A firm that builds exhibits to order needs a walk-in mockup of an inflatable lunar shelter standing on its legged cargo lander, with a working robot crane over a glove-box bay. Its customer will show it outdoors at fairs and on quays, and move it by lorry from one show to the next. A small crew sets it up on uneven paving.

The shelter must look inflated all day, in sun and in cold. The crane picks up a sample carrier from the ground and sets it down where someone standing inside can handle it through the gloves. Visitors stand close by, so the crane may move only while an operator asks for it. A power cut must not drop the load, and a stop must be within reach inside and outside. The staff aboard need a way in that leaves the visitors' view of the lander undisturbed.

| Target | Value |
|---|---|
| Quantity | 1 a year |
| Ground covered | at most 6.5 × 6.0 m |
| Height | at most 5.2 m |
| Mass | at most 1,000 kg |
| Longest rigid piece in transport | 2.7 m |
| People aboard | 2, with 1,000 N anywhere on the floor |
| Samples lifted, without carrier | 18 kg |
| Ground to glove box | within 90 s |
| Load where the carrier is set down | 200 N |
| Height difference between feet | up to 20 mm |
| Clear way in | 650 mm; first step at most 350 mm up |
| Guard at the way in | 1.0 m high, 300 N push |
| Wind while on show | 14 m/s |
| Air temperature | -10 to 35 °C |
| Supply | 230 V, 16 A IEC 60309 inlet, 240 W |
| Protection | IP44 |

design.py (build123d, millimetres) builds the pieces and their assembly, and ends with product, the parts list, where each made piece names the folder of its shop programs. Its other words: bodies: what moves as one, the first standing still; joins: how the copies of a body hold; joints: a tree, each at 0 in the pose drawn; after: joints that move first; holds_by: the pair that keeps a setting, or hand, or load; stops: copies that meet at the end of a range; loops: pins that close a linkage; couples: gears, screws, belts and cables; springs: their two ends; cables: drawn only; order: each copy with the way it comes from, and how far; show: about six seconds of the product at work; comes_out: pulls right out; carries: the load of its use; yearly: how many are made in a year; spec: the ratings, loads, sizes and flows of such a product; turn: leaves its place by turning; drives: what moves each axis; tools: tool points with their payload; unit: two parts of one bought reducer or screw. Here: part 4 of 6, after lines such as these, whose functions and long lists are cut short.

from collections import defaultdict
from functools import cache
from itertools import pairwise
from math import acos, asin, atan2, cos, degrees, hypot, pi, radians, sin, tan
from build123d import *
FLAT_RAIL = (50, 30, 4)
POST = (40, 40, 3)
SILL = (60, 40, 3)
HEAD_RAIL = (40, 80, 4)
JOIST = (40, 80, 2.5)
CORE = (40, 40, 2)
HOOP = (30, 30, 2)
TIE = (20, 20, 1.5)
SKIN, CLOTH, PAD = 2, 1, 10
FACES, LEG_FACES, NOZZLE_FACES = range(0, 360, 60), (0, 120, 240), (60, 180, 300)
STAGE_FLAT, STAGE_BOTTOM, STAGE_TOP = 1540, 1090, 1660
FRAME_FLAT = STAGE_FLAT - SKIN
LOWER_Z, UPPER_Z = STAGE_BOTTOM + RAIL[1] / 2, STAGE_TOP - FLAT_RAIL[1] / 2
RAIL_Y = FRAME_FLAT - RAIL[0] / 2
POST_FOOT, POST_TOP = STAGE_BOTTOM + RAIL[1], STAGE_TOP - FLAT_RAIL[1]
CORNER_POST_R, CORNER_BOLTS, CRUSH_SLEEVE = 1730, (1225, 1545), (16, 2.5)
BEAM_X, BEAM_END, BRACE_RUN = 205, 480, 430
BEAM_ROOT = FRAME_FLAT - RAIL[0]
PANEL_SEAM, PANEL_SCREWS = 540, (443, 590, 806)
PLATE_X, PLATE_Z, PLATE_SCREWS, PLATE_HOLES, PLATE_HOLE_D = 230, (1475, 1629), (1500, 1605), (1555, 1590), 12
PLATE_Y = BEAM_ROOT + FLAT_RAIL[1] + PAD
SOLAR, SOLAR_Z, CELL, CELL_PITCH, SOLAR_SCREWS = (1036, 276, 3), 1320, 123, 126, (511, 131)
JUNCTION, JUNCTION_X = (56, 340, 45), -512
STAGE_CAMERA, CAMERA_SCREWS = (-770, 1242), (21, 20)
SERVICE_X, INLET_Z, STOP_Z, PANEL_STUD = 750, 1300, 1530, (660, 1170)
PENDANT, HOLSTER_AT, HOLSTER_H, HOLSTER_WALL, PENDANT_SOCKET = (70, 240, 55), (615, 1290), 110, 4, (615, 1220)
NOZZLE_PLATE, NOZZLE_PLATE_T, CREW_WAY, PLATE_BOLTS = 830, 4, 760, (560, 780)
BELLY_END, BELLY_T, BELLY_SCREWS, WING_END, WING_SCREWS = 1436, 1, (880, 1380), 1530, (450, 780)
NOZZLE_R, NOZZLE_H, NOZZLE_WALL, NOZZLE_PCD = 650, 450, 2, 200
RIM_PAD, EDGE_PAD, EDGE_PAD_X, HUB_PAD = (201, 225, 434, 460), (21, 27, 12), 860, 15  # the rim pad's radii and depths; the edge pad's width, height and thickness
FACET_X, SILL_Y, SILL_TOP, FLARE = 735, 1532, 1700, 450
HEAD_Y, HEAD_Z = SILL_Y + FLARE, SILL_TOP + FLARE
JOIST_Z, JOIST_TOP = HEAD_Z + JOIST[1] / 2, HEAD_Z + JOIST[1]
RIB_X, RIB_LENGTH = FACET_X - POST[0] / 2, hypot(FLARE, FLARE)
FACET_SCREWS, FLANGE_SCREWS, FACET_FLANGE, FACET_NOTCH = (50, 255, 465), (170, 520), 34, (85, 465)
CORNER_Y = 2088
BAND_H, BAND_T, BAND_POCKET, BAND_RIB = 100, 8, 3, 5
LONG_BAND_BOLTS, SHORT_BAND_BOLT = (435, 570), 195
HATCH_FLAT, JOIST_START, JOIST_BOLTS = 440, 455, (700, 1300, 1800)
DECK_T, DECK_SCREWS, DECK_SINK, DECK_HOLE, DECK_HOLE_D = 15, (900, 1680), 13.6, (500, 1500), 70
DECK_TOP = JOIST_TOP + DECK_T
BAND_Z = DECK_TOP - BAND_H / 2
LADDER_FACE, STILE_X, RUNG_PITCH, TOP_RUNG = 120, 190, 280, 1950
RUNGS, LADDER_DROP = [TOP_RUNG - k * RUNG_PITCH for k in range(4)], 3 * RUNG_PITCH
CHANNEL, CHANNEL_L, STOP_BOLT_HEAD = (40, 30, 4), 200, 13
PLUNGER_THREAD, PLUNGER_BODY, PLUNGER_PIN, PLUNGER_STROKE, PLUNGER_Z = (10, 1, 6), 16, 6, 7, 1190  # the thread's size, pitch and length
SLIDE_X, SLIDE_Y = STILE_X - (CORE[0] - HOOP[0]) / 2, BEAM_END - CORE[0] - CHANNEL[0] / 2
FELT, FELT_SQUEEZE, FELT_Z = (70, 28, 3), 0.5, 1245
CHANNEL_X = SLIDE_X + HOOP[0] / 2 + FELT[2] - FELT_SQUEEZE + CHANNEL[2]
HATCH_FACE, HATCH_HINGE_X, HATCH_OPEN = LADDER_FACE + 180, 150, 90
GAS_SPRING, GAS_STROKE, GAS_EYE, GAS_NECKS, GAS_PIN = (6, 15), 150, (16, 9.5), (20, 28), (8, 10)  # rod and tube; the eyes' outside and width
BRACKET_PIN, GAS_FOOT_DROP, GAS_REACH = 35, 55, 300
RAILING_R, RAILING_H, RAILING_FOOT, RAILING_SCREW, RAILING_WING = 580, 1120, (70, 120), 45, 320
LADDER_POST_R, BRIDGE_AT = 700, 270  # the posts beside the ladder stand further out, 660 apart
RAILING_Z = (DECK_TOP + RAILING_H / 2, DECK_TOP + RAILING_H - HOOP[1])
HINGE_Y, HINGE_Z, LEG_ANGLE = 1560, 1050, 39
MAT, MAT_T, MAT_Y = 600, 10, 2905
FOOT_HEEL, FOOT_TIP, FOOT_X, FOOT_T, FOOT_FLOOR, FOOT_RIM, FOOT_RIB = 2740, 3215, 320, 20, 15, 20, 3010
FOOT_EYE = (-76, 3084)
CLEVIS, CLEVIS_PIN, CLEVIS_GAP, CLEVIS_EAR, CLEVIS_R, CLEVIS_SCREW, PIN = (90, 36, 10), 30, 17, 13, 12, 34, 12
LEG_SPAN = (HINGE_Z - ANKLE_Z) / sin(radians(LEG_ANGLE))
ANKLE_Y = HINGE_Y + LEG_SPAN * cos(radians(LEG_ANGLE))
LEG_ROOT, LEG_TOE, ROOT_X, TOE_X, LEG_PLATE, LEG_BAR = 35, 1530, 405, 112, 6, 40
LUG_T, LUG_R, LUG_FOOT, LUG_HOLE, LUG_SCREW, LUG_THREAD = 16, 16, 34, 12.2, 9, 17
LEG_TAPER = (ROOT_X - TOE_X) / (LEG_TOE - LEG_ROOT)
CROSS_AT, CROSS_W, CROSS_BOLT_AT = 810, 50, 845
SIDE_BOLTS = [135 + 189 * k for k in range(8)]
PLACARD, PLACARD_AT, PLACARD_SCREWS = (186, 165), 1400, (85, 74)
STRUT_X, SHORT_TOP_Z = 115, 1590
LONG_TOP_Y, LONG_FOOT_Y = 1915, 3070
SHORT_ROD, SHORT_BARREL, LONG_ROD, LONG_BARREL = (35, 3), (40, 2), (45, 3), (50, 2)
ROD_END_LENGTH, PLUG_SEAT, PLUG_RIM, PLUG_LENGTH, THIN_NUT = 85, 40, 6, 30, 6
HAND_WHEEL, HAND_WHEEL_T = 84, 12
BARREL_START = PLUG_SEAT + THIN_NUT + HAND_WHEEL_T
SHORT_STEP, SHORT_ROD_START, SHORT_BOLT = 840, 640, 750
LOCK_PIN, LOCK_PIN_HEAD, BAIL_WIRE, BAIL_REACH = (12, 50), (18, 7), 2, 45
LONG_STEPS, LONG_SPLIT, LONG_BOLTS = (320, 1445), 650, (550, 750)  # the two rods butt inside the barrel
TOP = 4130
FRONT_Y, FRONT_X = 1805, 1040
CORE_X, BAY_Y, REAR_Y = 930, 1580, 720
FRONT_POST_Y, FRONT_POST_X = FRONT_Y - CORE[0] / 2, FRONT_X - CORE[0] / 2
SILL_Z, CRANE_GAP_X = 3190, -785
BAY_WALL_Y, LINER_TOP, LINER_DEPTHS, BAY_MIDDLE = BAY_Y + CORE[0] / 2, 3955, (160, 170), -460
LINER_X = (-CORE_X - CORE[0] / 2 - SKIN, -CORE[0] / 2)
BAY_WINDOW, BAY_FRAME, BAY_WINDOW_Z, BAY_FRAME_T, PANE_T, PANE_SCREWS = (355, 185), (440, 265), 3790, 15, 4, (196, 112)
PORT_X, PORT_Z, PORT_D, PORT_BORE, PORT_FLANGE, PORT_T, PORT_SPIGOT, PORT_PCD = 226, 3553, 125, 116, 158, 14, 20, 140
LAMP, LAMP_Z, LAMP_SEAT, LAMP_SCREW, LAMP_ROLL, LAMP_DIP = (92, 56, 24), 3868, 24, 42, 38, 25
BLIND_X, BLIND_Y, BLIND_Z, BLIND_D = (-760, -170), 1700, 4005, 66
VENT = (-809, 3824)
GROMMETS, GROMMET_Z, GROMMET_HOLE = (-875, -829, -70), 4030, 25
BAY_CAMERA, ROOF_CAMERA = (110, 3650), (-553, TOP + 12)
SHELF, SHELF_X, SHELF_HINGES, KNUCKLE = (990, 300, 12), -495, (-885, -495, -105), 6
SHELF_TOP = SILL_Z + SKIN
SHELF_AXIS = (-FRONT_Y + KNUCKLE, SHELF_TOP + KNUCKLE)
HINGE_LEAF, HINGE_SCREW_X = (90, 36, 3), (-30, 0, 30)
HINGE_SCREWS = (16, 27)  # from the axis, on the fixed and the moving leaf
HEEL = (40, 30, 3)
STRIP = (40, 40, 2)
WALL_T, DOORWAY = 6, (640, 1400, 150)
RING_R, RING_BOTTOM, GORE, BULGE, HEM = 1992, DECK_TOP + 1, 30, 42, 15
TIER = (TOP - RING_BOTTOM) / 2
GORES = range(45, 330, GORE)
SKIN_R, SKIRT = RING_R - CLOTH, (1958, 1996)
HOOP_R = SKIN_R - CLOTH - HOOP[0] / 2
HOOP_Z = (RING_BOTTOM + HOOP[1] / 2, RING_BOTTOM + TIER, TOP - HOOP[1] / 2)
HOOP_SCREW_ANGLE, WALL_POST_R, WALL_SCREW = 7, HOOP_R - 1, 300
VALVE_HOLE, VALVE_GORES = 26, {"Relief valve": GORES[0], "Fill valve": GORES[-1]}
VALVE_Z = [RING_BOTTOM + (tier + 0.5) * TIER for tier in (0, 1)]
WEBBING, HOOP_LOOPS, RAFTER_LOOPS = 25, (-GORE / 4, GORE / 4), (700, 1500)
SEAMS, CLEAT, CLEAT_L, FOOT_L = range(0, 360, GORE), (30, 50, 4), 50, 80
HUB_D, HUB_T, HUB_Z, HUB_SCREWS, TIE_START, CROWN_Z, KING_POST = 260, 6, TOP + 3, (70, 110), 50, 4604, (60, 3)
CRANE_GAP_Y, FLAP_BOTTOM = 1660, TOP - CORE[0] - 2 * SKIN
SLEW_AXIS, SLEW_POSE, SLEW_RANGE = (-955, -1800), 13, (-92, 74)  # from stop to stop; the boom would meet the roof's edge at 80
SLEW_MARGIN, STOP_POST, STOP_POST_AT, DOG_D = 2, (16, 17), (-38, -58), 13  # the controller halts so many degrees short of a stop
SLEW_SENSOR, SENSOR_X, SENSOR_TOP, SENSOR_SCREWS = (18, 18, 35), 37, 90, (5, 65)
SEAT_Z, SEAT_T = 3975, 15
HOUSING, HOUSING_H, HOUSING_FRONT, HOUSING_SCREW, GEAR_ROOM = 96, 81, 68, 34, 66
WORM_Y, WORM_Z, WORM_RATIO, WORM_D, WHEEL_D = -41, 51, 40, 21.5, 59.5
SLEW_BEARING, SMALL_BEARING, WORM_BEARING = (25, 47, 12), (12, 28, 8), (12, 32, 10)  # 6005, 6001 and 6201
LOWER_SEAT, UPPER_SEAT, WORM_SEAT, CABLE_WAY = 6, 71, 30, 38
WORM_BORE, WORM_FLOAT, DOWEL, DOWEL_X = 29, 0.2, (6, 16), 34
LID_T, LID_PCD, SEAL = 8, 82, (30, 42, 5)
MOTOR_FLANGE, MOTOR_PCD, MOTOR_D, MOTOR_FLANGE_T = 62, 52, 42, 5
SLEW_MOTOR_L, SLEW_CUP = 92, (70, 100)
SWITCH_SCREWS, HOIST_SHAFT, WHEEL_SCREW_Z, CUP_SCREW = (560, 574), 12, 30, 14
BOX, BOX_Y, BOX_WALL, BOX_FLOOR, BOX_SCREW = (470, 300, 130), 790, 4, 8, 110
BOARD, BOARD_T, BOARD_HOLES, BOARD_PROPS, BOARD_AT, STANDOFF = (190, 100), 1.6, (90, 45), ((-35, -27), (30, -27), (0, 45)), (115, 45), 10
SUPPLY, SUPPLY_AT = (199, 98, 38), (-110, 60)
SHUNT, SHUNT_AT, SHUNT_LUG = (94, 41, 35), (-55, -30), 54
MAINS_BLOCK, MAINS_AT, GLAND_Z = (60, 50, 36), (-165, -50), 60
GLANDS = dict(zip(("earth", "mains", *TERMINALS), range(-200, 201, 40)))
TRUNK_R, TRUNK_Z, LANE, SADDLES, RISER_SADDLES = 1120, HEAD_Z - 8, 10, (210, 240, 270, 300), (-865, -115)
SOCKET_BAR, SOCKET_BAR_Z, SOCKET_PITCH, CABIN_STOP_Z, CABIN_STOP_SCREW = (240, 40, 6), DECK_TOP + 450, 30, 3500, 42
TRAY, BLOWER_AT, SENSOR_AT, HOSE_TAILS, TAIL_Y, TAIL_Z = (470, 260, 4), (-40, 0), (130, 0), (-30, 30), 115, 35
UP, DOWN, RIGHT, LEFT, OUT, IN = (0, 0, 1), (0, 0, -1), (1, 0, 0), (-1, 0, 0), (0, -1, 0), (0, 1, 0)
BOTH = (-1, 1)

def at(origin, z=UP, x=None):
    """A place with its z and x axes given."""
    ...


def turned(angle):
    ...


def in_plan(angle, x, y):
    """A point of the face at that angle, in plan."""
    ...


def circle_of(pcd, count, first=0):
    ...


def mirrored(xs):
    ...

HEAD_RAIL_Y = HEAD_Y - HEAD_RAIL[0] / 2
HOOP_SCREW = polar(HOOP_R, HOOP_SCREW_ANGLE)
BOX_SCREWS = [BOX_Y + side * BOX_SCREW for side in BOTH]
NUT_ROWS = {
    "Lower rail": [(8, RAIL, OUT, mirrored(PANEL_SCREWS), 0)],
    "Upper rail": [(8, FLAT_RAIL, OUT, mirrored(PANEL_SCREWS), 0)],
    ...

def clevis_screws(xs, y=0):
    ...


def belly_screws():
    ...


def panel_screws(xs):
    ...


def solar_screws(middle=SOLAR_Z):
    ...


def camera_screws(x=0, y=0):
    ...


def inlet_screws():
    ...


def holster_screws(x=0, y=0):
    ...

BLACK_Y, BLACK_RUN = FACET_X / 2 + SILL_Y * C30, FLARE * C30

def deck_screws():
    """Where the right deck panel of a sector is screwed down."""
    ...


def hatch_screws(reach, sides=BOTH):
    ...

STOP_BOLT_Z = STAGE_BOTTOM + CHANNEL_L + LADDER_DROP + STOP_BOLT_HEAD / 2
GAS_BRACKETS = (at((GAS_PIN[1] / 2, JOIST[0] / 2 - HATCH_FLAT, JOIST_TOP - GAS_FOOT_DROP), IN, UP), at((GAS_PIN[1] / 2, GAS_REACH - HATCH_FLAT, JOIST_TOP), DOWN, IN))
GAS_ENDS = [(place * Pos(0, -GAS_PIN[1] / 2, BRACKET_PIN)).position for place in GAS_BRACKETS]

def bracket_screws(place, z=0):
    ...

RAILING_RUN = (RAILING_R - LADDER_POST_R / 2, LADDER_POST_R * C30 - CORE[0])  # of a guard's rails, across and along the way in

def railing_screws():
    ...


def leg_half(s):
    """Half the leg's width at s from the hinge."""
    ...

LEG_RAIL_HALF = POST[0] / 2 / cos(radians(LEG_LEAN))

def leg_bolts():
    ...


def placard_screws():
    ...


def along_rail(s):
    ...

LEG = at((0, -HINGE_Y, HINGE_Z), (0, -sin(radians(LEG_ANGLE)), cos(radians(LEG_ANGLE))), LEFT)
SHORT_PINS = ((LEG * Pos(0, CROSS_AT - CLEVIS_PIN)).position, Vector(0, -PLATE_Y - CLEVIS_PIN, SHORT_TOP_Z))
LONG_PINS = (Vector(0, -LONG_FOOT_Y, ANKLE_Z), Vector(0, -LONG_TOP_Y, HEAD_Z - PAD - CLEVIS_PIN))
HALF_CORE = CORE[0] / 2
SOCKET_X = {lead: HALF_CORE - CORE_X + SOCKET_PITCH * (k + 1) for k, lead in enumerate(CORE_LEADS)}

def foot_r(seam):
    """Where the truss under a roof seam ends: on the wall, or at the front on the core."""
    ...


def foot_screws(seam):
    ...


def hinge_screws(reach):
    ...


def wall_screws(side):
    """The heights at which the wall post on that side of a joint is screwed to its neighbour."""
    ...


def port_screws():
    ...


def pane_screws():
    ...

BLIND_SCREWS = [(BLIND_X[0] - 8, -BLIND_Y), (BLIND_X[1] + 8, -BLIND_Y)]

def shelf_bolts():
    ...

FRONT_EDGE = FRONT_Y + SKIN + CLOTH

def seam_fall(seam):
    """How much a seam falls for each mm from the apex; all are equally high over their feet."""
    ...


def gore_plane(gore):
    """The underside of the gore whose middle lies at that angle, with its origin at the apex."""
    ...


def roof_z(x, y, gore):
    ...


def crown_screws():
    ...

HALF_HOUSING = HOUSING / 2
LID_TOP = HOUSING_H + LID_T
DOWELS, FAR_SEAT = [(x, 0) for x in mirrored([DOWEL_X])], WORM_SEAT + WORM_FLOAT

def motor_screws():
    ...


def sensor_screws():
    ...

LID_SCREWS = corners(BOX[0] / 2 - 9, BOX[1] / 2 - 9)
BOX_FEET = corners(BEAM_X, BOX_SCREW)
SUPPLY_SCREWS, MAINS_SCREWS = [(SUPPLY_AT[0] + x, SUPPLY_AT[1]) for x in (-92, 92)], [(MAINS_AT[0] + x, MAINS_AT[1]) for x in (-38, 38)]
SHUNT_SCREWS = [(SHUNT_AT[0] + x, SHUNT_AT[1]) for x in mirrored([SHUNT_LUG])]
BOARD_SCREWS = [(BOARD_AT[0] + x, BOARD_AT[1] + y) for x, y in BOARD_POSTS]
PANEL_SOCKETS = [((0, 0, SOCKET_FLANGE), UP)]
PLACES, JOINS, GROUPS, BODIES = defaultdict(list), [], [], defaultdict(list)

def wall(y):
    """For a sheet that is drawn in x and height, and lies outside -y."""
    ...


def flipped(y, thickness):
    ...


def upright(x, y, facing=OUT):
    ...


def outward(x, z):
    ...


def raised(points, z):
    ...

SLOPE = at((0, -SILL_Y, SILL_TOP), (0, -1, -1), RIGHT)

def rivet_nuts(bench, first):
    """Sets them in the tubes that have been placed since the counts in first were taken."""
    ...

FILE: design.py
def sector_frame(bench, with_leg, with_ladder):
    """One of six weldments (TIG). They are welded clamped side by side as a ring; then each seam is drilled through both neighbours at once and its sleeves are welded in
    on their bolts, and the holes for rivet nuts are drilled from the plates and panels. The sectors are numbered, and the nuts set after coating"""
    first = {piece: len(PLACES[piece]) for piece in NUT_ROWS}
    lower = bench.put("Lower rail", Pos(0, -RAIL_Y, LOWER_Z))
    beams = [bench.put("Floor beam", outward(side * BEAM_X, LOWER_Z), weld=[lower]) for side in BOTH]
    posts = [bench.put("Face post", upright(side * BEAM_X, -BEAM_ROOT - FLAT_RAIL[1] / 2), OUT, weld=[lower]) for side in BOTH]
    for side, beam, post in zip(BOTH, beams, posts):
        bench.put("Brace", at((side * BEAM_X, BRACE_RUN - BEAM_ROOT, POST_FOOT), (0, 1, 1), (0, -1, 1)), (0, 1, 1), weld=[beam, post])
    posts += [bench.put("Corner post", turned(side * 30) * upright(-side * POST[0] / 2, -CORNER_POST_R, RIGHT), OUT, weld=[lower]) for side in BOTH]
    upper = bench.put("Upper rail", Pos(0, -RAIL_Y, UPPER_Z), weld=posts)
    sill = bench.put("Sill", Pos(0, SILL[0] / 2 - SILL_Y, SILL_TOP - SILL[1] / 2), weld=[upper])
    ribs = [bench.put("Base rib", SLOPE * at((side * RIB_X, 0, -POST[1] / 2), UP, IN), weld=[sill]) for side in BOTH]
    ribs += [bench.put("Leg rib", SLOPE * at((side * BEAM_X, 0, -POST[1] / 2), UP, IN), weld=[sill]) for side in BOTH if with_leg]
    prop = bench.put("Deck post", upright(0, SILL[0] / 2 - SILL_Y), weld=[sill])
    head = bench.put("Head rail", Pos(0, -HEAD_RAIL_Y, JOIST_Z), weld=ribs)
    joists = [bench.put("Middle joist", outward(0, JOIST_Z), weld=[head, prop])]
    for side in BOTH:
        corner = bench.put("Corner rail", turned(side * 30) * at((0, HEAD_RAIL[0] / 2 - CORNER_Y, JOIST_Z), (0, 0, -side), (-side, 0, 0)), weld=[head])
        joists.append(bench.put("Edge joist", turned(side * 30) * outward(-side * JOIST[0] / 2, JOIST_Z), weld=[corner]))
    rim = bench.put("Hatch rail", Pos(0, -HATCH_FLAT, JOIST_Z), weld=joists)
    if with_ladder:
        stiles = [bench.put("Ladder stile", upright(side * STILE_X, CORE[0] / 2 - BEAM_END), IN, weld=[beam, rim]) for side, beam in zip(BOTH, beams)]
        for z in RUNGS[:-1]:
            bench.put("Ladder rung", Pos(0, CORE[0] / 2 - BEAM_END, z), IN, weld=stiles)
        for side, stile in zip(BOTH, stiles):
            bench.put("Ladder guide", upright(side * CHANNEL_X, -SLIDE_Y, (-side, 0, 0)), IN, weld=[stile])
    for side, post, joist in zip(BOTH, posts[2:], joists[1:]):
        edge = bench.within(turned(side * 30) * Pos(-side * POST[0] / 2, 0))
        spots = [(post, -CORNER_POST_R, z) for z in CORNER_BOLTS] + [(joist, -u, JOIST_Z) for u in JOIST_BOLTS]
        edge.step([edge.copy("Crush sleeve", Pos(0, y, z), weld=[tube]) for tube, y, z in spots], (side, 0, 0), 60)
    if with_leg:
        bench.put("Hinge pad", Pos(0, 0, STAGE_BOTTOM - PAD), DOWN, weld=[lower, *beams])
        bench.put("Strut pad", Pos(0, -LONG_TOP_Y, HEAD_Z - PAD), DOWN, weld=[joists[0]])
    rivet_nuts(bench, first)
    return joists


def clevis(bench, place, piece="Clevis"):
    seat = bench.within(place)
    seat.put(piece, travel=60)
    seat.screws("Plate screw", raised(clevis_screws([0]), CLEVIS[2]), UP)
    return seat


def pin(seat, way=RIGHT):
    seat.put("Clevis pin", at((CLEVIS_GAP / 2 + CLEVIS_EAR, 0, CLEVIS_PIN), RIGHT), way, 50)


def sliding_ladder(face):
    """It goes into its guides from below, and its stop bolts keep it there."""
    for k, side in enumerate(BOTH):
        face.put("Guide pad", at((side * (CHANNEL_X - CHANNEL[2]), -SLIDE_Y, FELT_Z), (-side, 0, 0), UP), (-side, 0, 0), 60, glue=[f"Ladder guide-{k + 1}"])
    frame = face.aside(Pos(0, -SLIDE_Y), "ladder")
    stiles = [frame.put("Sliding stile", upright(-SLIDE_X, 0, RIGHT))]
    rungs = [frame.put("Ladder rung", Pos(0, 0, z), RIGHT, weld=stiles) for z in RUNGS]
    frame.put("Sliding stile", upright(SLIDE_X, 0, RIGHT), RIGHT, weld=rungs)
    face.fit(frame, "ladder", DOWN, HEAD_Z - STAGE_BOTTOM + 10)
    for side in BOTH:
        for piece, way in (("Stop bolt", side), ("Lock nut M8", -side)):
            face.screws(piece, [(side * SLIDE_X + way * HOOP[0] / 2, -SLIDE_Y, STOP_BOLT_Z)], (way, 0, 0), "ladder")
    face.unit("Index plunger", "Plunger pin", at((-CHANNEL_X, -SLIDE_Y, PLUNGER_Z), LEFT), LEFT, "plunger", 30)


def stage(main):
    faces, joists = [main.within(turned(angle)) for angle in FACES], {}
    for angle, face in zip(FACES, faces):
        frame = face.aside()
        joists[angle], _, joists[angle + 30] = sector_frame(frame, angle in LEG_FACES, angle == LADDER_FACE)
        face.fit(frame, "sector", OUT, 2200)
    for face in faces:
        corner = face.within(turned(30))
        for bolts, reach in (([(-CORNER_POST_R, z) for z in CORNER_BOLTS], (0, -600, 0)), ([(-u, JOIST_Z) for u in JOIST_BOLTS], (0, 0, 200))):
            corner.screws("Sector bolt", [(-POST[0], y, z) for y, z in bolts], LEFT, reach=reach)
            corner.screws("Lock nut M10", [(POST[0], y, z) for y, z in bolts], RIGHT, reach=reach)
    for angle in SADDLES:
        main.put("Cable saddle", turned(angle) * Pos(0, -TRUNK_R) * outward(0, HEAD_Z), DOWN, glue=[joists[angle]])
    sliding_ladder(main.within(turned(LADDER_FACE)))
    under = STAGE_BOTTOM - NOZZLE_PLATE_T
    main.put("Nozzle plate", Pos(0, 0, under), DOWN)
    for angle, face in zip(FACES, faces):
        face.screws("Plate screw", [(x, -y, under) for x in mirrored([BEAM_X]) for y in PLATE_BOLTS], DOWN)
        face.put("Belly sheet", Pos(0, 0, STAGE_BOTTOM - BELLY_T), DOWN)
        face.screws("Sheet screw", raised(belly_screws(), STAGE_BOTTOM - BELLY_T), DOWN)
    for angle in NOZZLE_FACES:
        nozzle = main.within(turned(angle) * at((0, -NOZZLE_R, under - NOZZLE_WALL), DOWN, RIGHT))
        bell = nozzle.put("Nozzle")
        nozzle.screws("Panel screw", raised(circle_of(NOZZLE_PCD, 6), 0), UP)
        nozzle.screws("Lock nut M8", raised(circle_of(NOZZLE_PCD, 6), -NOZZLE_WALL - NOZZLE_PLATE_T), DOWN)
        nozzle.put("Rim pad", travel=60, glue=[bell])
    return faces


def electrics(main):
    """All"""
    box = main.aside(turned(180) * Pos(0, -BOX_Y, POST_FOOT))
    box.put("Control box")
    for piece, spot, screws in (("Power supply", SUPPLY_AT, SUPPLY_SCREWS), ("Mains terminal", MAINS_AT, MAINS_SCREWS), ("Shunt regulator", SHUNT_AT, SHUNT_SCREWS)):
        box.put(piece, Pos(*spot, BOX_FLOOR))
        box.screws("Cap screw M4x8", raised(screws, BOX_FLOOR + 2), UP)
    box.step([box.copy("Board pillar", Pos(x, y, BOX_FLOOR)) for x, y in BOARD_SCREWS], UP, 150)
    box.put("Control board", Pos(*BOARD_AT, BOX_FLOOR + STANDOFF))
    box.screws("Board screw", raised(BOARD_SCREWS, BOX_FLOOR + STANDOFF + BOARD_T), UP)
    box.step([box.copy("Multi-hole gland" if name in ("lamps", "cameras") else "Cable gland", at((x, -BOX[1] / 2, GLAND_Z), OUT)) for name, x in GLANDS.items()], OUT, 30)
    fitted, by_hatch = main.within(box.frame), [(0, 0, 20), (0, BOX_Y, 0), (0, 0, 1200)]
    fitted.fit(box, "control box", by_hatch)
    fitted.screws("Cap screw M6x20", raised(BOX_FEET, BOX_FLOOR), UP)
    fitted.put("Box lid", Pos(0, 0, BOX[2]), by_hatch)
    fitted.screws("Cap screw M4x12", raised(LID_SCREWS, BOX[2] + 4), UP)
    tray = main.within(turned(300) * Pos(0, -BOX_Y, POST_FOOT))
    tray.put("Blower tray", way=by_hatch)
    tray.screws("Cap screw M6x20", raised(BOX_FEET, TRAY[2]), UP)
    for piece, spot, screw in (("Blower", BLOWER_AT, 80), ("Pressure switch", SENSOR_AT, 38)):
        tray.put(piece, Pos(*spot, TRAY[2]))
        tray.screws("Cap screw M4x8", [(spot[0] + x, spot[1], TRAY[2] + 2) for x in mirrored([screw])], UP)
    earth = main.within(turned(120) * Pos(BEAM_X, -BOX_SCREWS[1], POST_FOOT))
    earth.put("Earth lug")
    earth.screws("Earth stud", [(0, 0, 1)], UP)
    return fitted, tray, earth


def camera(bench, place):
    pod, seat = bench.aside(place), bench.within(place)
    pod.put("Camera mount")
    pod.put("Camera", at((0, -6.5, 36), IN, RIGHT), OUT, 50)
    pod.screws("Cap screw M4x10", [(0, -1.5, 36)], IN)
    seat.fit(pod, "camera", UP, 80)
    seat.screws("Sheet screw", raised(camera_screws(), 6), UP)


def plug_in(bench, places):
    for point, way in places:
        bench.put("Lead plug", at(point, way), way, 25)


def panel_socket(bench, thickness):
    bench.put("Panel socket", travel=30)
    bench.put("Socket nut", at((0, 0, -thickness), DOWN), DOWN, 25)
    plug_in(bench, PANEL_SOCKETS)


def service_panel(face):
    outside = face.aside(wall(STAGE_FLAT))
    outside.put("Service panel", Pos(0, 0, -SKIN))
    outside.put("Inlet box", Pos(SERVICE_X, INLET_Z))
    outside.screws("Sheet screw", raised(inlet_screws(), 4), UP)
    outside.screws("Earth stud", [(*PANEL_STUD, 0)], UP)
    outside.put("Earth lug", at((*PANEL_STUD, -SKIN), DOWN, IN), DOWN, 30)
    outside.screws("Lock nut M6", [(*PANEL_STUD, -SKIN - 1)], DOWN)
    outside.put("Stop button", Pos(SERVICE_X, STOP_Z))
    outside.put("Button nut", at((SERVICE_X, STOP_Z, -SKIN), DOWN), DOWN, 60)
    holster = outside.put("Pendant holster", Pos(*HOLSTER_AT))
    outside.screws("Sheet screw", raised(holster_screws(*HOLSTER_AT), HOLSTER_WALL), UP)
    outside.put("Pendant", Pos(HOLSTER_AT[0], HOLSTER_AT[1] + HOLSTER_WALL, HOLSTER_WALL + 5), [(0, HOLSTER_H + 5, 0), (0, 0, 100)], rests=[holster])
    panel_socket(outside.within(Pos(*PENDANT_SOCKET)), SKIN)
    return outside


def skins(faces):
    """Returns the clevises of the short struts, face by face."""
    seats = []
    for angle, face in zip(FACES, faces):
        face.put("Strut plate", wall(PLATE_Y - PAD), OUT)
        face.screws("Long plate screw", [(x, -PLATE_Y, z) for x in mirrored([BEAM_X]) for z in PLATE_SCREWS], OUT)
        seats.append([clevis(face, at((side * STRUT_X, -PLATE_Y, SHORT_TOP_Z), OUT, (side, 0, 0))) for side in BOTH])
        centre = face.put("Centre panel", wall(FRAME_FLAT), OUT)
        face.put("Side panel" if angle else "Camera panel", flipped(FRAME_FLAT, SKIN), OUT)
        if angle == 180:
            face.fit(service_panel(face), "service panel", OUT, 150)
        else:
            face.put("Side panel", wall(FRAME_FLAT), OUT)
        outside = face.within(wall(STAGE_FLAT))
        outside.screws("Panel screw", raised(panel_screws(mirrored(PANEL_SCREWS)), 0), UP)
        outside.put("Solar panel", Pos(0, SOLAR_Z))
        outside.screws("Sheet screw", raised(solar_screws(), SOLAR[2] - 1), UP)
        outside.put("Junction cover", Pos(JUNCTION_X, SOLAR_Z), glue=[centre])
        if angle == 0:
            camera(outside, Pos(*STAGE_CAMERA))
        if angle in NOZZLE_FACES:
            face.put("Edge pad", Pos(0, -STAGE_FLAT - EDGE_PAD[2], STAGE_BOTTOM - EDGE_PAD[2]), OUT, glue=[centre])
    return seats


def flared_base(faces):
    """Returns the clevises of the long struts."""
    seats = [clevis(face, at((0, -LONG_TOP_Y, HEAD_Z - PAD), DOWN, RIGHT)) for angle, face in zip(FACES, faces) if angle in LEG_FACES]
    for face in faces:
        face.within(turned(30)).put("Black facet", at((0, -BLACK_Y, SILL_TOP), (0, FLARE, BLACK_RUN), LEFT), OUT, 500)
    for angle, face in zip(FACES, faces):
        slope = face.within(SLOPE)
        for side in BOTH:
            slope.screws("Flange screw", [(side * (FACET_X - POST[0]), s, -POST[1] / 2) for s in FLANGE_SCREWS], (-side, 0, 0))
        slope.put("Strut facet" if angle in LEG_FACES else "Grey facet", travel=100)
        slope.screws("Facet screw", [(x, s, SKIN) for x in mirrored([RIB_X]) for s in FACET_SCREWS], UP)
        for piece, angle, y, bolts in (("Long band", 0, HEAD_Y, LONG_BAND_BOLTS), ("Short band", 30, CORNER_Y, [SHORT_BAND_BOLT])):
            rim = face.within(turned(angle) * wall(y + BAND_T))
            rim.put(piece, Pos(0, BAND_Z))
            rim.screws("Plate screw", [(x, JOIST_Z, -BAND_POCKET) for x in mirrored(bolts)], UP)
    return seats


def strut_end(bench, tube, piece, seat, wheel=False, left=False):
    """A welded plug with its rod end and jam nut; the bench's z runs from the pin into the strut."""
    bench.put(piece, Pos(0, 0, seat), DOWN, 60, weld=[tube])
    eye = bench.aside()
    eye.put("Left-hand rod end" if left else "Rod end")
    eye.put("Left-hand jam nut" if left else "Jam nut", Pos(0, 0, seat - THIN_NUT - HAND_WHEEL_T * wheel), UP, 80)
    if wheel:
        eye.put("Hand wheel", Pos(0, 0, seat - HAND_WHEEL_T), UP, 80)
    bench.fit(eye, "rod end", DOWN, 80)


def lock_pin(bench):
    """It sets a short strut's length; its bail hangs against the barrel."""
    lean = asin((SHORT_BARREL[0] + BAIL_WIRE + 1) / 2 / BAIL_REACH)
    seat = bench.within(at((SHORT_BARREL[0] / 2, 0, SHORT_BOLT), RIGHT, (0, -sin(lean), -cos(lean))))
    shank = seat.put("Lock pin", travel=LOCK_PIN[1] + 10)
    seat.put("Pin bail", way=[(20, 0, 0), (0, -60, 0)], clamp=[shank])


def strut(face, x, pins, tubes, plugs, facing):
    """A telescopic strut between two pins; its lock pin or its cross bolts, which are only drawn snug, lie along facing."""
    along = (pins[1] - pins[0]).normalized()
    length = (pins[1] - pins[0]).length
    bench = face.aside(at(pins[0] + Vector(x, 0, 0), along, RIGHT))
    lying = at((0, 0, 0), facing, UP)
    barrel = bench.put(tubes[0], lying)
    ends = [barrel] * (len(tubes) == 2) + [bench.put(piece, lying, way, 900) for piece, way in zip(tubes[:0:-1], (UP, DOWN))][::-1]
    strut_end(bench, ends[0], plugs[0], BARREL_START if len(tubes) == 2 else PLUG_SEAT, len(tubes) == 2)
    strut_end(bench.within(at((0, 0, length), DOWN, RIGHT)), ends[1], plugs[1], PLUG_SEAT, left=True)
    if len(tubes) == 2:
        lock_pin(bench)
    else:
        for piece, side in (("Cap screw M8x65", 1), ("Lock nut M8", -1)):
            way = Vector(facing) * side
            bench.screws(piece, [way * LONG_BARREL[0] / 2 + Vector(0, 0, z) for z in LONG_BOLTS], tuple(way))
    return bench


def root_bar(bench):
    end = bench.aside()
    stock = end.put("Root bar", Pos(0, LEG_ROOT + LEG_BAR / 2))
    for x in mirrored([BEAM_X]):
        end.put("Root lug", at((x - LUG_T / 2, 0, 0), RIGHT, IN), OUT, 70, weld=[stock])
    bench.fit(end, "root bar", UP, 150)


def toe_bar(bench):
    end = bench.aside()
    end.put("Toe bar", Pos(0, LEG_TOE - LEG_BAR / 2))
    end.put("Ankle lug", at((-LUG_T / 2, LEG_SPAN, 0), RIGHT, OUT), IN, 70)
    end.screws("Cap screw M8x55", [(0, LEG_TOE - LEG_BAR, z) for z in mirrored([LUG_SCREW])], OUT)
    bench.fit(end, "toe bar", UP, 150)


def leg(face, short_seats, long_seat):
    hinges = [clevis(face, at((side * BEAM_X, -HINGE_Y, STAGE_BOTTOM - PAD), DOWN, (side, 0, 0))) for side in BOTH]
    bench, half = face.aside(LEG), LEG_BAR / 2
    bench.put("Leg plate", Pos(0, 0, -half - LEG_PLATE))
    root_bar(bench)
    for side in BOTH:
        start = LEG_ROOT + LEG_BAR
        rail = bench.within(at((side * (leg_half(start) - LEG_RAIL_HALF), start, 0), (0, 0, side), (-side * LEG_TAPER, 1, 0)))
        rail.put("Leg rail", way=(0, 0, side))
        rail.step([rail.copy("Crush sleeve", at((along_rail(s), 0, 0), RIGHT, UP)) for s in SIDE_BOLTS], (0, 0, side), 60)
    bench.put("Cross bar", Pos(0, CROSS_AT + CROSS_W / 2))
    toe_bar(bench)
    knees = [clevis(bench, at((side * STRUT_X, CROSS_AT, 0), OUT, (-side, 0, 0))) for side in BOTH]
    in_front = not PLACES["Placard"]
    bench.put("Front leg plate" if in_front else "Leg plate", Pos(0, 0, half))
    bench.screws("Leg bolt", raised(leg_bolts(), half + LEG_PLATE), UP)
    bench.screws("Lock nut M10", raised(leg_bolts(), -half - LEG_PLATE), DOWN)
    if in_front:
        bench.put("Placard", Pos(0, PLACARD_AT, half + LEG_PLATE))
        bench.screws("Placard screw", raised(placard_screws(), half + LEG_PLATE + SKIN), UP)
    face.fit(bench, "leg", (0, -1, -0.2), 600)
    for seat in hinges:
        pin(seat)
    for side, knee, seat in zip(BOTH, knees, short_seats):
        group = strut(face, side * STRUT_X, SHORT_PINS, ("Short barrel", "Short rod"), ("Short barrel plug", "Short rod plug"), RIGHT)
        face.within(LEG).fit(group, "short strut", UP, 200)
        pin(seat)
    for knee in knees:
        pin(face.around(knee))
    foot = face.aside()
    mat = foot.put("Mat", Pos(0, -MAT_Y))
    foot.put("Foot pad", Pos(0, 0, MAT_T), glue=[mat])
    seats = [clevis(foot, Pos(0, -y, MAT_T + FOOT_FLOOR), piece) for y, piece in ((ANKLE_Y, "Clevis"), (LONG_FOOT_Y, "Bright clevis"))]
    foot.put("Eye bolt", Pos(FOOT_EYE[0], -FOOT_EYE[1], MAT_T + FOOT_T), travel=30)
    face.fit(foot, "foot", OUT, 400)
    pin(face.around(seats[0]))
    face.fit(strut(face, 0, LONG_PINS, ("Long barrel", "Long foot rod", "Long head rod"), ("Long foot plug", "Long head plug"), OUT), "long strut", (0, -1, 0.02), 300)
    pin(face.around(seats[1]))
    pin(long_seat, [(50, 0, 0), (0, 200, 200)])


def deck(main, faces):
    for angle, face in zip(FACES, faces):
        for side, piece in zip(BOTH, ("Left deck panel", "Right deck panel")):
            face.put(piece, Pos(0, 0, JOIST_TOP))
        face.screws("Deck screw", [(side * x, y, DECK_TOP) for side in BOTH for x, y in deck_screws()[:4 if angle else 2]], UP)
    rim = main.within(turned(HATCH_FACE))
    rim.put("Hatch", Pos(0, 0, JOIST_TOP), body="hatch")
    hinges = [rim.unit("Fixed hinge leaf", "Moving hinge leaf", Pos(x, -HATCH_FLAT, DECK_TOP + KNUCKLE) * turned(180), UP, "hatch") for x in mirrored([HATCH_HINGE_X])]
    for reach, body in ((HINGE_SCREWS[0], "lander"), (-HINGE_SCREWS[1], "hatch")):
        rim.screws("Sheet screw", raised(hatch_screws(reach), DECK_TOP + HINGE_LEAF[2]), UP, body)
    return rim, hinges[0], gas_spring(rim)


def gas_spring(rim):
    """Returns its frame. It is fitted from the ladder, and its rod points down when the hatch is open"""
    (low, high), below, along = GAS_BRACKETS, (0, GAS_REACH, -1700), GAS_ENDS[1] - GAS_ENDS[0]
    rim.put("Spring bracket", low, [(0, 60, 0), below])
    rim.screws("Sheet screw", bracket_screws(low, CLEAT[2]), IN, reach=below)
    rim.put("Spring bracket", high, DOWN, 1700, "hatch")
    rim.screws("Hatch bolt", bracket_screws(high, -DECK_T), UP, "hatch")
    rim.screws("Lock nut M5", bracket_screws(high, CLEAT[2]), DOWN, "hatch")
    place = at(GAS_ENDS[0], Vector(RIGHT).cross(along), along)
    rim.within(body="gas spring rod").unit("Gas spring rod", "Gas spring", place, [(-30, 0, 0), below], "gas spring")
    for end, body in zip(GAS_ENDS, ("lander", "hatch")):
        rim.put("Spring pin", at(end - Vector(GAS_PIN[1] / 2, 0, 0), LEFT), [(-40, 0, 0), below], body=body)
        rim.screws("Lock nut M6", [end + Vector(GAS_PIN[1] / 2 + CLEAT[2], 0, 0)], RIGHT, body, below)
    return rim.within(place)


def railings(rim):
    """Two weldments (TIG), a left and a right one, and the rail that joins them. All posts stand square to the hatch"""
    for side in BOTH:
        guard = rim.aside()
        spots = [guard.within(turned(side * angle) * Pos(0, -r)) for angle, r in ((90, RAILING_R), (150, LADDER_POST_R))]
        turns = (turned(0), turned(side * 30))

        def post(spot, turn, rails=()):
            return spot.put("Guard post", turn * upright(0, 0), (side, 0, 0), weld=rails)

        first = post(spots[0], turns[0])
        rails = [guard.put("Guard rail", at((side * RAILING_R, CORE[0] / 2, z), (0, 0, side), (-side * RAILING_RUN[0], RAILING_RUN[1], 0)), weld=[first]) for z in RAILING_Z]
        posts = (first, post(spots[1], turns[1], rails))
        for spot, tube in zip(spots, posts):
            spot.put("Guard foot", Pos(0, 0, DECK_TOP), DOWN, weld=[tube])
        wing = spots[0].within(turned(90 + 90 * side))
        arms = [wing.put("Wing rail", at((0, 0, z), way, RIGHT), RIGHT, weld=[first]) for z, way in zip(RAILING_Z, (DOWN, UP))]
        wing.put("Wing end", upright(RAILING_WING - HOOP[0] / 2, 0, RIGHT), RIGHT, weld=arms)
        rim.fit(guard, "guard", UP, 100)
        for spot, turn, tube in zip(map(rim.around, spots), turns, posts):
            spot.screws("Guard screw", raised(railing_screws(), DECK_TOP + PAD), UP)
            spot.put("Post cap", turn * Pos(0, 0, DECK_TOP + RAILING_H), travel=30, press=[tube])
    ends, top = mirrored([RAILING_R]), RAILING_Z[1] + HOOP[1] / 2
    rim.put("Bridge rail", Pos(0, -BRIDGE_AT, top + HOOP[1] / 2))
    rim.screws("Cap screw M6x70", [(x, -BRIDGE_AT, top + HOOP[1]) for x in ends], UP)
    rim.screws("Lock nut M6", [(x, -BRIDGE_AT, top - HOOP[1]) for x in ends], DOWN)


def core(main):
    """The weldment (TIG) behind the gold front; returns the members that the panels are taped to."""
    bench, low, sill, high = main.aside(), DECK_TOP + HALF_CORE, SILL_Z - HALF_CORE, TOP - HALF_CORE
    first = {piece: len(PLACES[piece]) for piece in NUT_ROWS}
    rear = {0: bench.put("Core post", upright(0, -REAR_Y))}
    bay, rails = {}, {}
    for side in BOTH:
        across = turned(90 - 90 * side)
        ties = [bench.put(piece, Pos(0, -REAR_Y, z) * across, IN, weld=[rear[0]]) for piece, z in (("Cross foot", low), ("Cross rail", high))]
        rear[side] = bench.put("Core post", upright(side * CORE_X, -REAR_Y), IN, weld=ties)
    for side, levels in ((-1, (low, high)), (0, (high,)), (1, (low, high))):
        ties = [bench.put("Depth rail", outward(side * CORE_X, z), OUT, weld=[rear[side]]) for z in levels]
        bay[side] = bench.put("Seat post" if side < 0 else "Core post", upright(side * CORE_X, -BAY_Y), OUT, weld=ties)
    *backing, lintel = [bench.put("Cross rail", Pos(-CORE_X, -BAY_Y, z), OUT, weld=[bay[-1], bay[0]]) for z in (sill + HALF_CORE, LINER_TOP - 10, high)]
    stubs = {(side, z): bench.put("Core stub", outward(side * CORE_X, z), OUT, weld=[bay[side]]) for side, z in ((-1, low), (1, low), (-1, sill), (0, sill), (0, high), (1, high))}
    stay = bench.put("Core stub", outward(BAY_MIDDLE - 190, high), OUT, weld=[lintel])
    middle = bench.put("Middle post", upright(0, -FRONT_POST_Y, LEFT), OUT, weld=[stubs[0, sill], stubs[0, high]])
    right = [bench.put("Top rail" if z == high else "Front rail", Pos(0, -FRONT_POST_Y, z), OUT, weld=[middle, *([stubs[1, z]] if z != sill else [])]) for z in (low, sill, high)]
    right.append(bench.put("Core post", upright(FRONT_POST_X, -FRONT_POST_Y), OUT, weld=right[:]))
    left = [bench.put("Front rail", Pos(-FRONT_POST_X, -FRONT_POST_Y, low), OUT, weld=[middle, stubs[-1, low]]), bench.put("Bay sill", Pos(0, -FRONT_POST_Y, sill), OUT, weld=[middle, stubs[-1, sill]])]
    bench.put("Bay head", Pos(0, -FRONT_POST_Y, high), OUT, weld=[middle, stay])
    left.append(bench.put("Crane post", upright(-FRONT_POST_X, -FRONT_POST_Y, RIGHT), OUT, weld=left[:]))
    bench.put("Crane seat", Pos(*SLEW_AXIS, SEAT_Z - SEAT_T), OUT, 300, weld=[left[-1], bay[-1]])
    bench.put("Socket bar", Pos(0, -BAY_Y, SOCKET_BAR_Z), IN, weld=[bay[-1]])
    rivet_nuts(bench, first)
    main.fit(bench, "core", UP, 300)
    main.screws("Cap screw M6x30", [(side * x, y, DECK_TOP + CORE[2]) for side in BOTH for x, y in deck_screws()[2:4]], UP, sunk=CORE[1])
    for side, x in ((0, HALF_CORE), (1, CORE_X + HALF_CORE)):
        main.put("Airlock wall", at((x + WALL_T, 0, 0), LEFT, OUT), [(100, 0, 0), (0, -60, 0), (0, 0, 2000)], glue=[rear[side], bay[side]])
    main.put("Airlock bulkhead", wall(REAR_Y - HALF_CORE - WALL_T), IN, 100, glue=[rear[0], rear[1]])
    return bay, backing, middle, left, right, lintel


def bay_fittings(main, bay, backing, middle, left, right, lintel):
    for x in RISER_SADDLES:
        main.put("Cable saddle", at((x, HALF_CORE - BAY_Y, SILL_Z), OUT, RIGHT), IN, glue=backing[:1])
    for x in SOCKET_X.values():
        panel_socket(main.within(at((x, -BAY_Y, SOCKET_BAR_Z), DOWN, IN)), SOCKET_BAR[2])
    main.put("Bay floor", Pos(0, 0, SILL_Z), OUT, 300, glue=[left[1]])
    header = main.put("Bay header", wall(BAY_WALL_Y), OUT, 100, glue=[bay[-1], bay[0]])
    main.step([main.copy("Grommet", wall(BAY_WALL_Y) * Pos(x, GROMMET_Z)) for x in GROMMETS], OUT, 30)
    liner = main.aside(wall(BAY_WALL_Y))
    back = liner.put("Bay liner")
    liner.put("Window frame", Pos(BAY_MIDDLE, BAY_WINDOW_Z, SKIN))
    liner.put("Window pane", Pos(BAY_MIDDLE, BAY_WINDOW_Z, -PANE_T), DOWN)
    liner.screws("Cap screw M5x14", raised(pane_screws(), -PANE_T), DOWN)
    rings = [liner.put("Port ring", Pos(BAY_MIDDLE + side * PORT_X, PORT_Z, SKIN)) for side in BOTH]
    liner.screws("Sheet screw", raised(port_screws(), 0), DOWN)
    for side, port, lean in zip(BOTH, rings, (9, 0)):
        liner.put("Sleeve", Pos(BAY_MIDDLE + side * PORT_X, PORT_Z, SKIN + PORT_T) * turned(lean), clamp=[port])
    liner.put("Vent cap", Pos(*VENT, SKIN), glue=[back])
    JOINS.extend([back, other, "glue"] for other in (bay[-1], *backing))
    main.fit(liner, "bay liner", OUT, 400)
    camera(main.around(liner), at((LINER_X[1] - SKIN, *BAY_CAMERA[::-1]), LEFT, UP))
    ceiling = main.aside()
    ceiling.put("Bay ceiling", Pos(0, 0, TOP - CORE[0] - SKIN), glue=["Bay head-1", lintel])
    ceiling.put("Blind bracket", at((BLIND_X[0], -BLIND_Y, BLIND_Z), LEFT, OUT), DOWN)
    ceiling.put("Roller blind", at((BLIND_X[0], -BLIND_Y, BLIND_Z), RIGHT), RIGHT, 40)
    ceiling.put("Blind bracket", at((BLIND_X[1], -BLIND_Y, BLIND_Z), RIGHT, IN), RIGHT, 40)
    ceiling.screws("Long sheet screw", raised(BLIND_SCREWS, TOP - CORE[0]), UP)
    main.fit(ceiling, "ceiling", [(0, -45, 0), (0, 0, -10), (0, -400, 0)])
    main.put("Bay end", at((-HALF_CORE, 0, 0), LEFT, OUT), OUT, 300, glue=[middle, header])
    panels = [main.put("Lower gold panel", wall(FRONT_Y) * Pos(-FRONT_X - 1, 0), OUT, glue=[middle, *left]), main.put("Lower gold panel", wall(FRONT_Y), OUT, glue=[middle, *right[:2], right[3]]),
              main.put("Upper gold panel", wall(FRONT_Y), OUT, glue=[middle, *right[2:]])]
    for panel, side, z in zip(panels, (-1, 1, 1), (RING_BOTTOM, RING_BOTTOM, SILL_Z)):
        main.put("Edge strip", at((side * (FRONT_X + STRIP[2]), -FRONT_Y - SKIN - STRIP[2], z), LEFT if side > 0 else IN, UP), (side, -1, 0), glue=[panel])
    for side, piece, way, taped in ((-1, "Left closer", (-1, 1, 0), [left[2], back]), (1, "Right closer", (1, 2, 0), right[3:])):
        main.put(piece, turned(side * GORE) * at((0, 0, 0), (-side, 0, 0), (0, -side, 0)), way, 300, glue=taped)
    stop = main.within(at((-CORE_X, HALF_CORE - BAY_Y, CABIN_STOP_Z), IN, UP))
    stop.put("Cabin stop button")
    stop.screws("Sheet screw", [(x, 0, 2) for x in mirrored([CABIN_STOP_SCREW])], UP)


def shelf(main):
    """Returns the two leaves of a hinge."""
    bench, under = main.aside(body="shelf"), SHELF_TOP - SHELF[2]
    bench.put("Shelf", Pos(0, 0, under))
    bench.put("Shelf heel", at((0, -FRONT_Y - SKIN, under), DOWN, RIGHT), DOWN)
    hinges = [bench.within(body="lander").unit("Fixed hinge leaf", "Moving hinge leaf", Pos(x, *SHELF_AXIS), UP, "shelf") for x in SHELF_HINGES]
    for piece, z, way in (("Shelf bolt", under - HEEL[2], DOWN), ("Lock nut M5", SHELF_TOP + HINGE_LEAF[2], UP)):
        bench.screws(piece, raised(shelf_bolts(), z), way)
    main.fit(bench, "shelf", OUT, 200)
    main.screws("Button screw M5x16", raised(hinge_screws(SHELF_AXIS[0] + HINGE_SCREWS[0]), SHELF_TOP + HINGE_LEAF[2]), UP)
    return hinges[0]

def lamps(main):
    """Returns each lamp's own frame."""
    normal, frames = Vector(cos(radians(LAMP_ROLL)), 0, sin(radians(LAMP_ROLL))), []
    for x, angle, dip in ((CORE[0] - FRONT_X, 0, LAMP_DIP), (-HALF_CORE, 180, 180 - LAMP_DIP)):
        spot = main.within(Pos(x, -FRONT_POST_Y, LAMP_Z) * turned(angle))
        lamp = spot.aside()
        lamp.put("Lamp bracket")
        frames.append(lamp.within(Pos(LAMP_SEAT, 0, 0) * Rot(0, -LAMP_ROLL, 0) * Rot(dip, 0, 0)))
        frames[-1].put("Lamp", way=RIGHT)
        lamp.screws("Cap screw M5x14", [Vector(LAMP_SEAT, 0, 0) - normal * 6], tuple(-normal))
        main.fit(lamp, "lamp", OUT, 100)
        spot.screws("Sheet screw", [(5, 0, -LAMP_SCREW)], RIGHT)
    return frames


def cushions(main):
    """Returns the inner skins and the outer panels."""
    cloth, skins, panels, skirts = main.aside(), {}, {}, {}
    for angle in GORES:
        gore, face = cloth.within(turned(angle)), round(angle / 60) * 60
        if face not in skirts:
            skirts[face] = cloth.put("Skirt", turned(face) * Pos(0, 0, DECK_TOP), DOWN, sew=list(skirts.values())[-1:])
        skins[angle] = gore.put("Valve skin" if angle in VALVE_GORES.values() else "Inner skin", sew=[skirts[face], *list(skins.values())[-1:]])
        for tier in (0, 1):
            z, near = RING_BOTTOM + tier * TIER, [panels[key] for key in ((angle - GORE, tier), (angle, tier - 1)) if key in panels]
            panels[angle, tier] = gore.put("Cover panel", Pos(0, 0, z), OUT, sew=[skins[angle], *near])
            if angle in (GORES[0], GORES[-1]):
                side = 1 if angle == GORES[-1] else -1
                gore.within(turned(side * GORE / 2)).put("Cushion end", at((CLOTH * (side < 0), 0, z), LEFT, OUT), (side, 0, 0), sew=[skins[angle], panels[angle, tier]],
                                                         glue=["Left closer-1" if side > 0 else "Right closer-1"])
    main.fit(cloth, "cushions", UP, 2000)
    return skins, panels


def valve_place(piece, tier):
    return turned(VALVE_GORES[piece]) * at((0, 0.2 - SKIN_R, VALVE_Z[tier]), IN, RIGHT)


def fabric_ring(main):
    """The wall frames are stood on the cushions' skirt; then the cushions are drawn up and buckled to the hoops."""
    (skins, panels), hoops = cushions(main), {}
    for angle in FACES[1:]:
        face = main.within(turned(angle))
        frame = face.aside()
        hoops[angle] = [frame.put("Wall hoop", Pos(0, 0, HOOP_Z[0]))]
        for tier, piece in enumerate(("Lower wall post", "Upper wall post")):
            z = sum(HOOP_Z[tier:tier + 2]) / 2
            posts = [frame.put(piece, turned(side * GORE) * at((-side * HOOP[0] / 2, -WALL_POST_R, z), RIGHT if side < 0 else LEFT, DOWN if side < 0 else UP), weld=hoops[angle][-1:]) for side in (-1, 0, 1)]
            hoops[angle].append(frame.put("Wall hoop", Pos(0, 0, HOOP_Z[tier + 1]), weld=posts))
        face.fit(frame, "wall frame", UP, 2000)
        face.screws("Cap screw M6x30", [(x, HOOP_SCREW[1], RING_BOTTOM + HOOP[2]) for x in mirrored(HOOP_SCREW[:1])], UP, sunk=HOOP[1])
    for angle in FACES[1:]:
        for side in BOTH:
            main.within(turned(angle - side * GORE)).screws("Sheet screw", [(side * HOOP[2], -WALL_POST_R, z) for z in wall_screws(side)], (side, 0, 0), sunk=HOOP[0])
    for angle, skin in skins.items():
        for hoop, z in zip(hoops[round(angle / 60) * 60][1:], HOOP_Z[1:]):
            main.step([main.copy("Webbing loop", turned(angle + step) * Pos(0, -HOOP_R, z), tie=[hoop], sew=[skin]) for step in HOOP_LOOPS], "tied", 0)
    for piece, angle in VALVE_GORES.items():
        for tier in (0, 1):
            main.within(valve_place(piece, tier)).put(piece, travel=30, glue=[skins[angle]])
    return panels


def truss(bench, seam):
    """Half a truss along -y, as high as the loops round its rafter let it lie under the cloth. Returns the rafter, the loops' places and the gore that they touch."""
    slope, half = atan2(seam_fall(seam), 1), HOOP[0] / 2 + CLOTH
    top, gore = min((roof_z(*in_plan(seam, side * half, 0), seam + side * GORE / 2), (seam + side * GORE / 2) % 360) for side in BOTH)

    def along(r):
        return at((0, -r, top - half / cos(slope) - r * seam_fall(seam)), (0, -sin(slope), cos(slope)), (0, -cos(slope), -sin(slope)))

    foot = bench.put("Truss foot", at((0, -foot_r(seam), TOP), UP, LEFT))
    bench.put("Roof tie" if seam else "Front roof tie", outward(0, HUB_Z + TIE[1] / 2), IN, weld=[foot])
    beam = bench.put("Rafter" if seam else "Front rafter", along(HUB_D / 2), weld=[foot])
    bench.put("Truss cleat", Pos(0, -HUB_D / 2, CROWN_Z), IN, weld=[beam])
    return beam, [along(r) for r in RAFTER_LOOPS], gore


def roof(main, panels):
    frame, trusses = main.aside(), {}
    hub = frame.put("Roof hub", Pos(0, 0, HUB_Z - HUB_T))
    post = frame.put("King post", upright(0, 0), weld=[hub])
    frame.put("Roof crown", Pos(0, 0, CROWN_Z - HUB_T), weld=[post])
    for seam in SEAMS:
        half = frame.aside(turned(seam))
        trusses[seam] = truss(half, seam)
        frame.around(half).fit(half, "truss", OUT, 150)
        frame.around(half).screws("Cap screw M5x10", [(0, -r, HUB_Z + TIE[2]) for r in HUB_SCREWS], UP, reach=(0, -300, 0), sunk=TIE[1])
    frame.screws("Cap screw M5x10", raised(crown_screws(), CROWN_Z + CLEAT[2]), UP)
    main.fit(frame, "roof frame", UP)
    main.put("Hub pad", Pos(0, 0, HUB_Z - HUB_T - HUB_PAD), DOWN, glue=[hub])
    main.screws("Sheet screw", raised(foot_screws(0) + [point for seam in SEAMS[1:] for point in foot_screws(seam)][1:-1], TOP + CLEAT[2]), UP)
    cloth, gores = main.aside(), {}
    for angle, piece in ((GORE / 2, "Right front gore"), *((a, "Roof gore") for a in GORES), (360 - GORE / 2, "Left front gore")):
        near = [gores[other] for other in (angle - GORE, angle + GORE - 360) if other in gores]
        gores[angle] = cloth.put(piece, gore_plane(angle).location, sew=near)
        if piece == "Roof gore":
            cloth.put("Valance", turned(angle), DOWN, sew=[gores[angle]], glue=[panels[angle, 1]])
    corner = gores[360 - GORE / 2]
    front = cloth.put("Front valance", wall(FRONT_EDGE - CLOTH), DOWN, sew=[gores[GORE / 2], corner], glue=["Upper gold panel-1"])
    cloth.put("Side flap", at((CRANE_GAP_X, 0, 0), LEFT, OUT), DOWN, sew=[corner], glue=["Bay head-1"])
    cloth.put("Back flap", at((0, -CRANE_GAP_Y, 0), IN, LEFT), DOWN, sew=[corner])
    main.fit(cloth, "roof", UP)
    for seam, (beam, places, gore) in trusses.items():
        main.step([main.copy("Webbing loop", turned(seam) * place, tie=[beam], sew=[gores[gore]]) for place in places], "tied", 0)
    main.put("Roof camera", wall(FRONT_EDGE) * Pos(*ROOF_CAMERA), OUT, glue=[front])


def bearing(bench, kind, place, way, body, seat):
    """Its shaft is k6, drawn at the nominal size"""
    outer, inner = bench.unit(f"{kind} outer ring", f"{kind} inner ring", place, way, body)
    JOINS.append([outer, seat, "press"])
    return inner


def pivot(bench, piece, spot, half, body):
    """A greased shoulder screw across two cheeks, with its nut."""
    bench.put(piece, at((spot[0], -half, spot[1]), OUT), OUT, 100, body)
    bench.screws("Lock nut M10", [(spot[0], half, spot[1])], IN, body)


def slew_drive(drive):
    """Wheel and spindle go in before the worm. Returns the motor's frame."""
    housing = drive.put("Slew housing")
    drive.step([drive.copy("Dowel", Pos(x, y, -DOWEL[1] / 2), press=[housing]) for x, y in DOWELS], DOWN, 20)
    lower = bearing(drive, "Slew bearing", Pos(0, 0, LOWER_SEAT), UP, "table", housing)
    worm_axis = at((0, WORM_Y, WORM_Z), RIGHT, IN)
    far = bearing(drive, "Small bearing", worm_axis * Pos(0, 0, -FAR_SEAT - SMALL_BEARING[2]), RIGHT, "worm", housing)
    rotor = drive.aside()
    lid = rotor.put("Slew lid")
    rotor.put("Slew seal", Pos(0, 0, LID_TOP - SEAL[2]), press=[lid])
    upper = bearing(rotor, "Slew bearing", Pos(0, 0, UPPER_SEAT), DOWN, "table", lid)
    shaft = rotor.within(turned(SLEW_POSE), "table")
    spindle = shaft.put("Spindle", press=[upper, lower])
    shaft.put("Spindle key", way=OUT, travel=20, press=[spindle])
    shaft.put("Worm wheel", way=DOWN)
    shaft.screws("Wheel set screw", [(0, SLEW_BEARING[0] / 2 + 8, WHEEL_SCREW_Z)], IN)
    drive.fit(rotor, "spindle", UP, 120)
    drive.screws("Cap screw M5x16", raised(circle_of(LID_PCD, 4), LID_TOP), UP)
    worm = drive.put("Worm", worm_axis, RIGHT, body="worm", press=[far])
    JOINS.append([bearing(drive, "Worm bearing", worm_axis * Pos(0, 0, WORM_SEAT), RIGHT, "worm", housing), worm, "press"])
    motor = drive.within(worm_axis * Pos(0, 0, HALF_HOUSING))
    motor.unit("Slew motor", "Slew motor shaft", Location(), UP, "worm")
    motor.screws("Cap screw M4x12", raised(motor_screws(), MOTOR_FLANGE_T), UP)
    motor.put("Slew motor cup")
    motor.screws("Cap screw M3x14", [(x, 0, SLEW_CUP[1]) for x in mirrored([CUP_SCREW])], UP)
    drive.screws("Grease plug", [(-HALF_HOUSING, WORM_Y, WORM_Z)], LEFT)
    drive.put("Stop post", Pos(*STOP_POST_AT, HOUSING_H), travel=30)
    drive.put("Slew sensor", way=IN, travel=30)
    drive.screws("Cap screw M3x25", [(x, y + SLEW_SENSOR[1], z) for x, y, z in sensor_screws()], IN)
    return motor
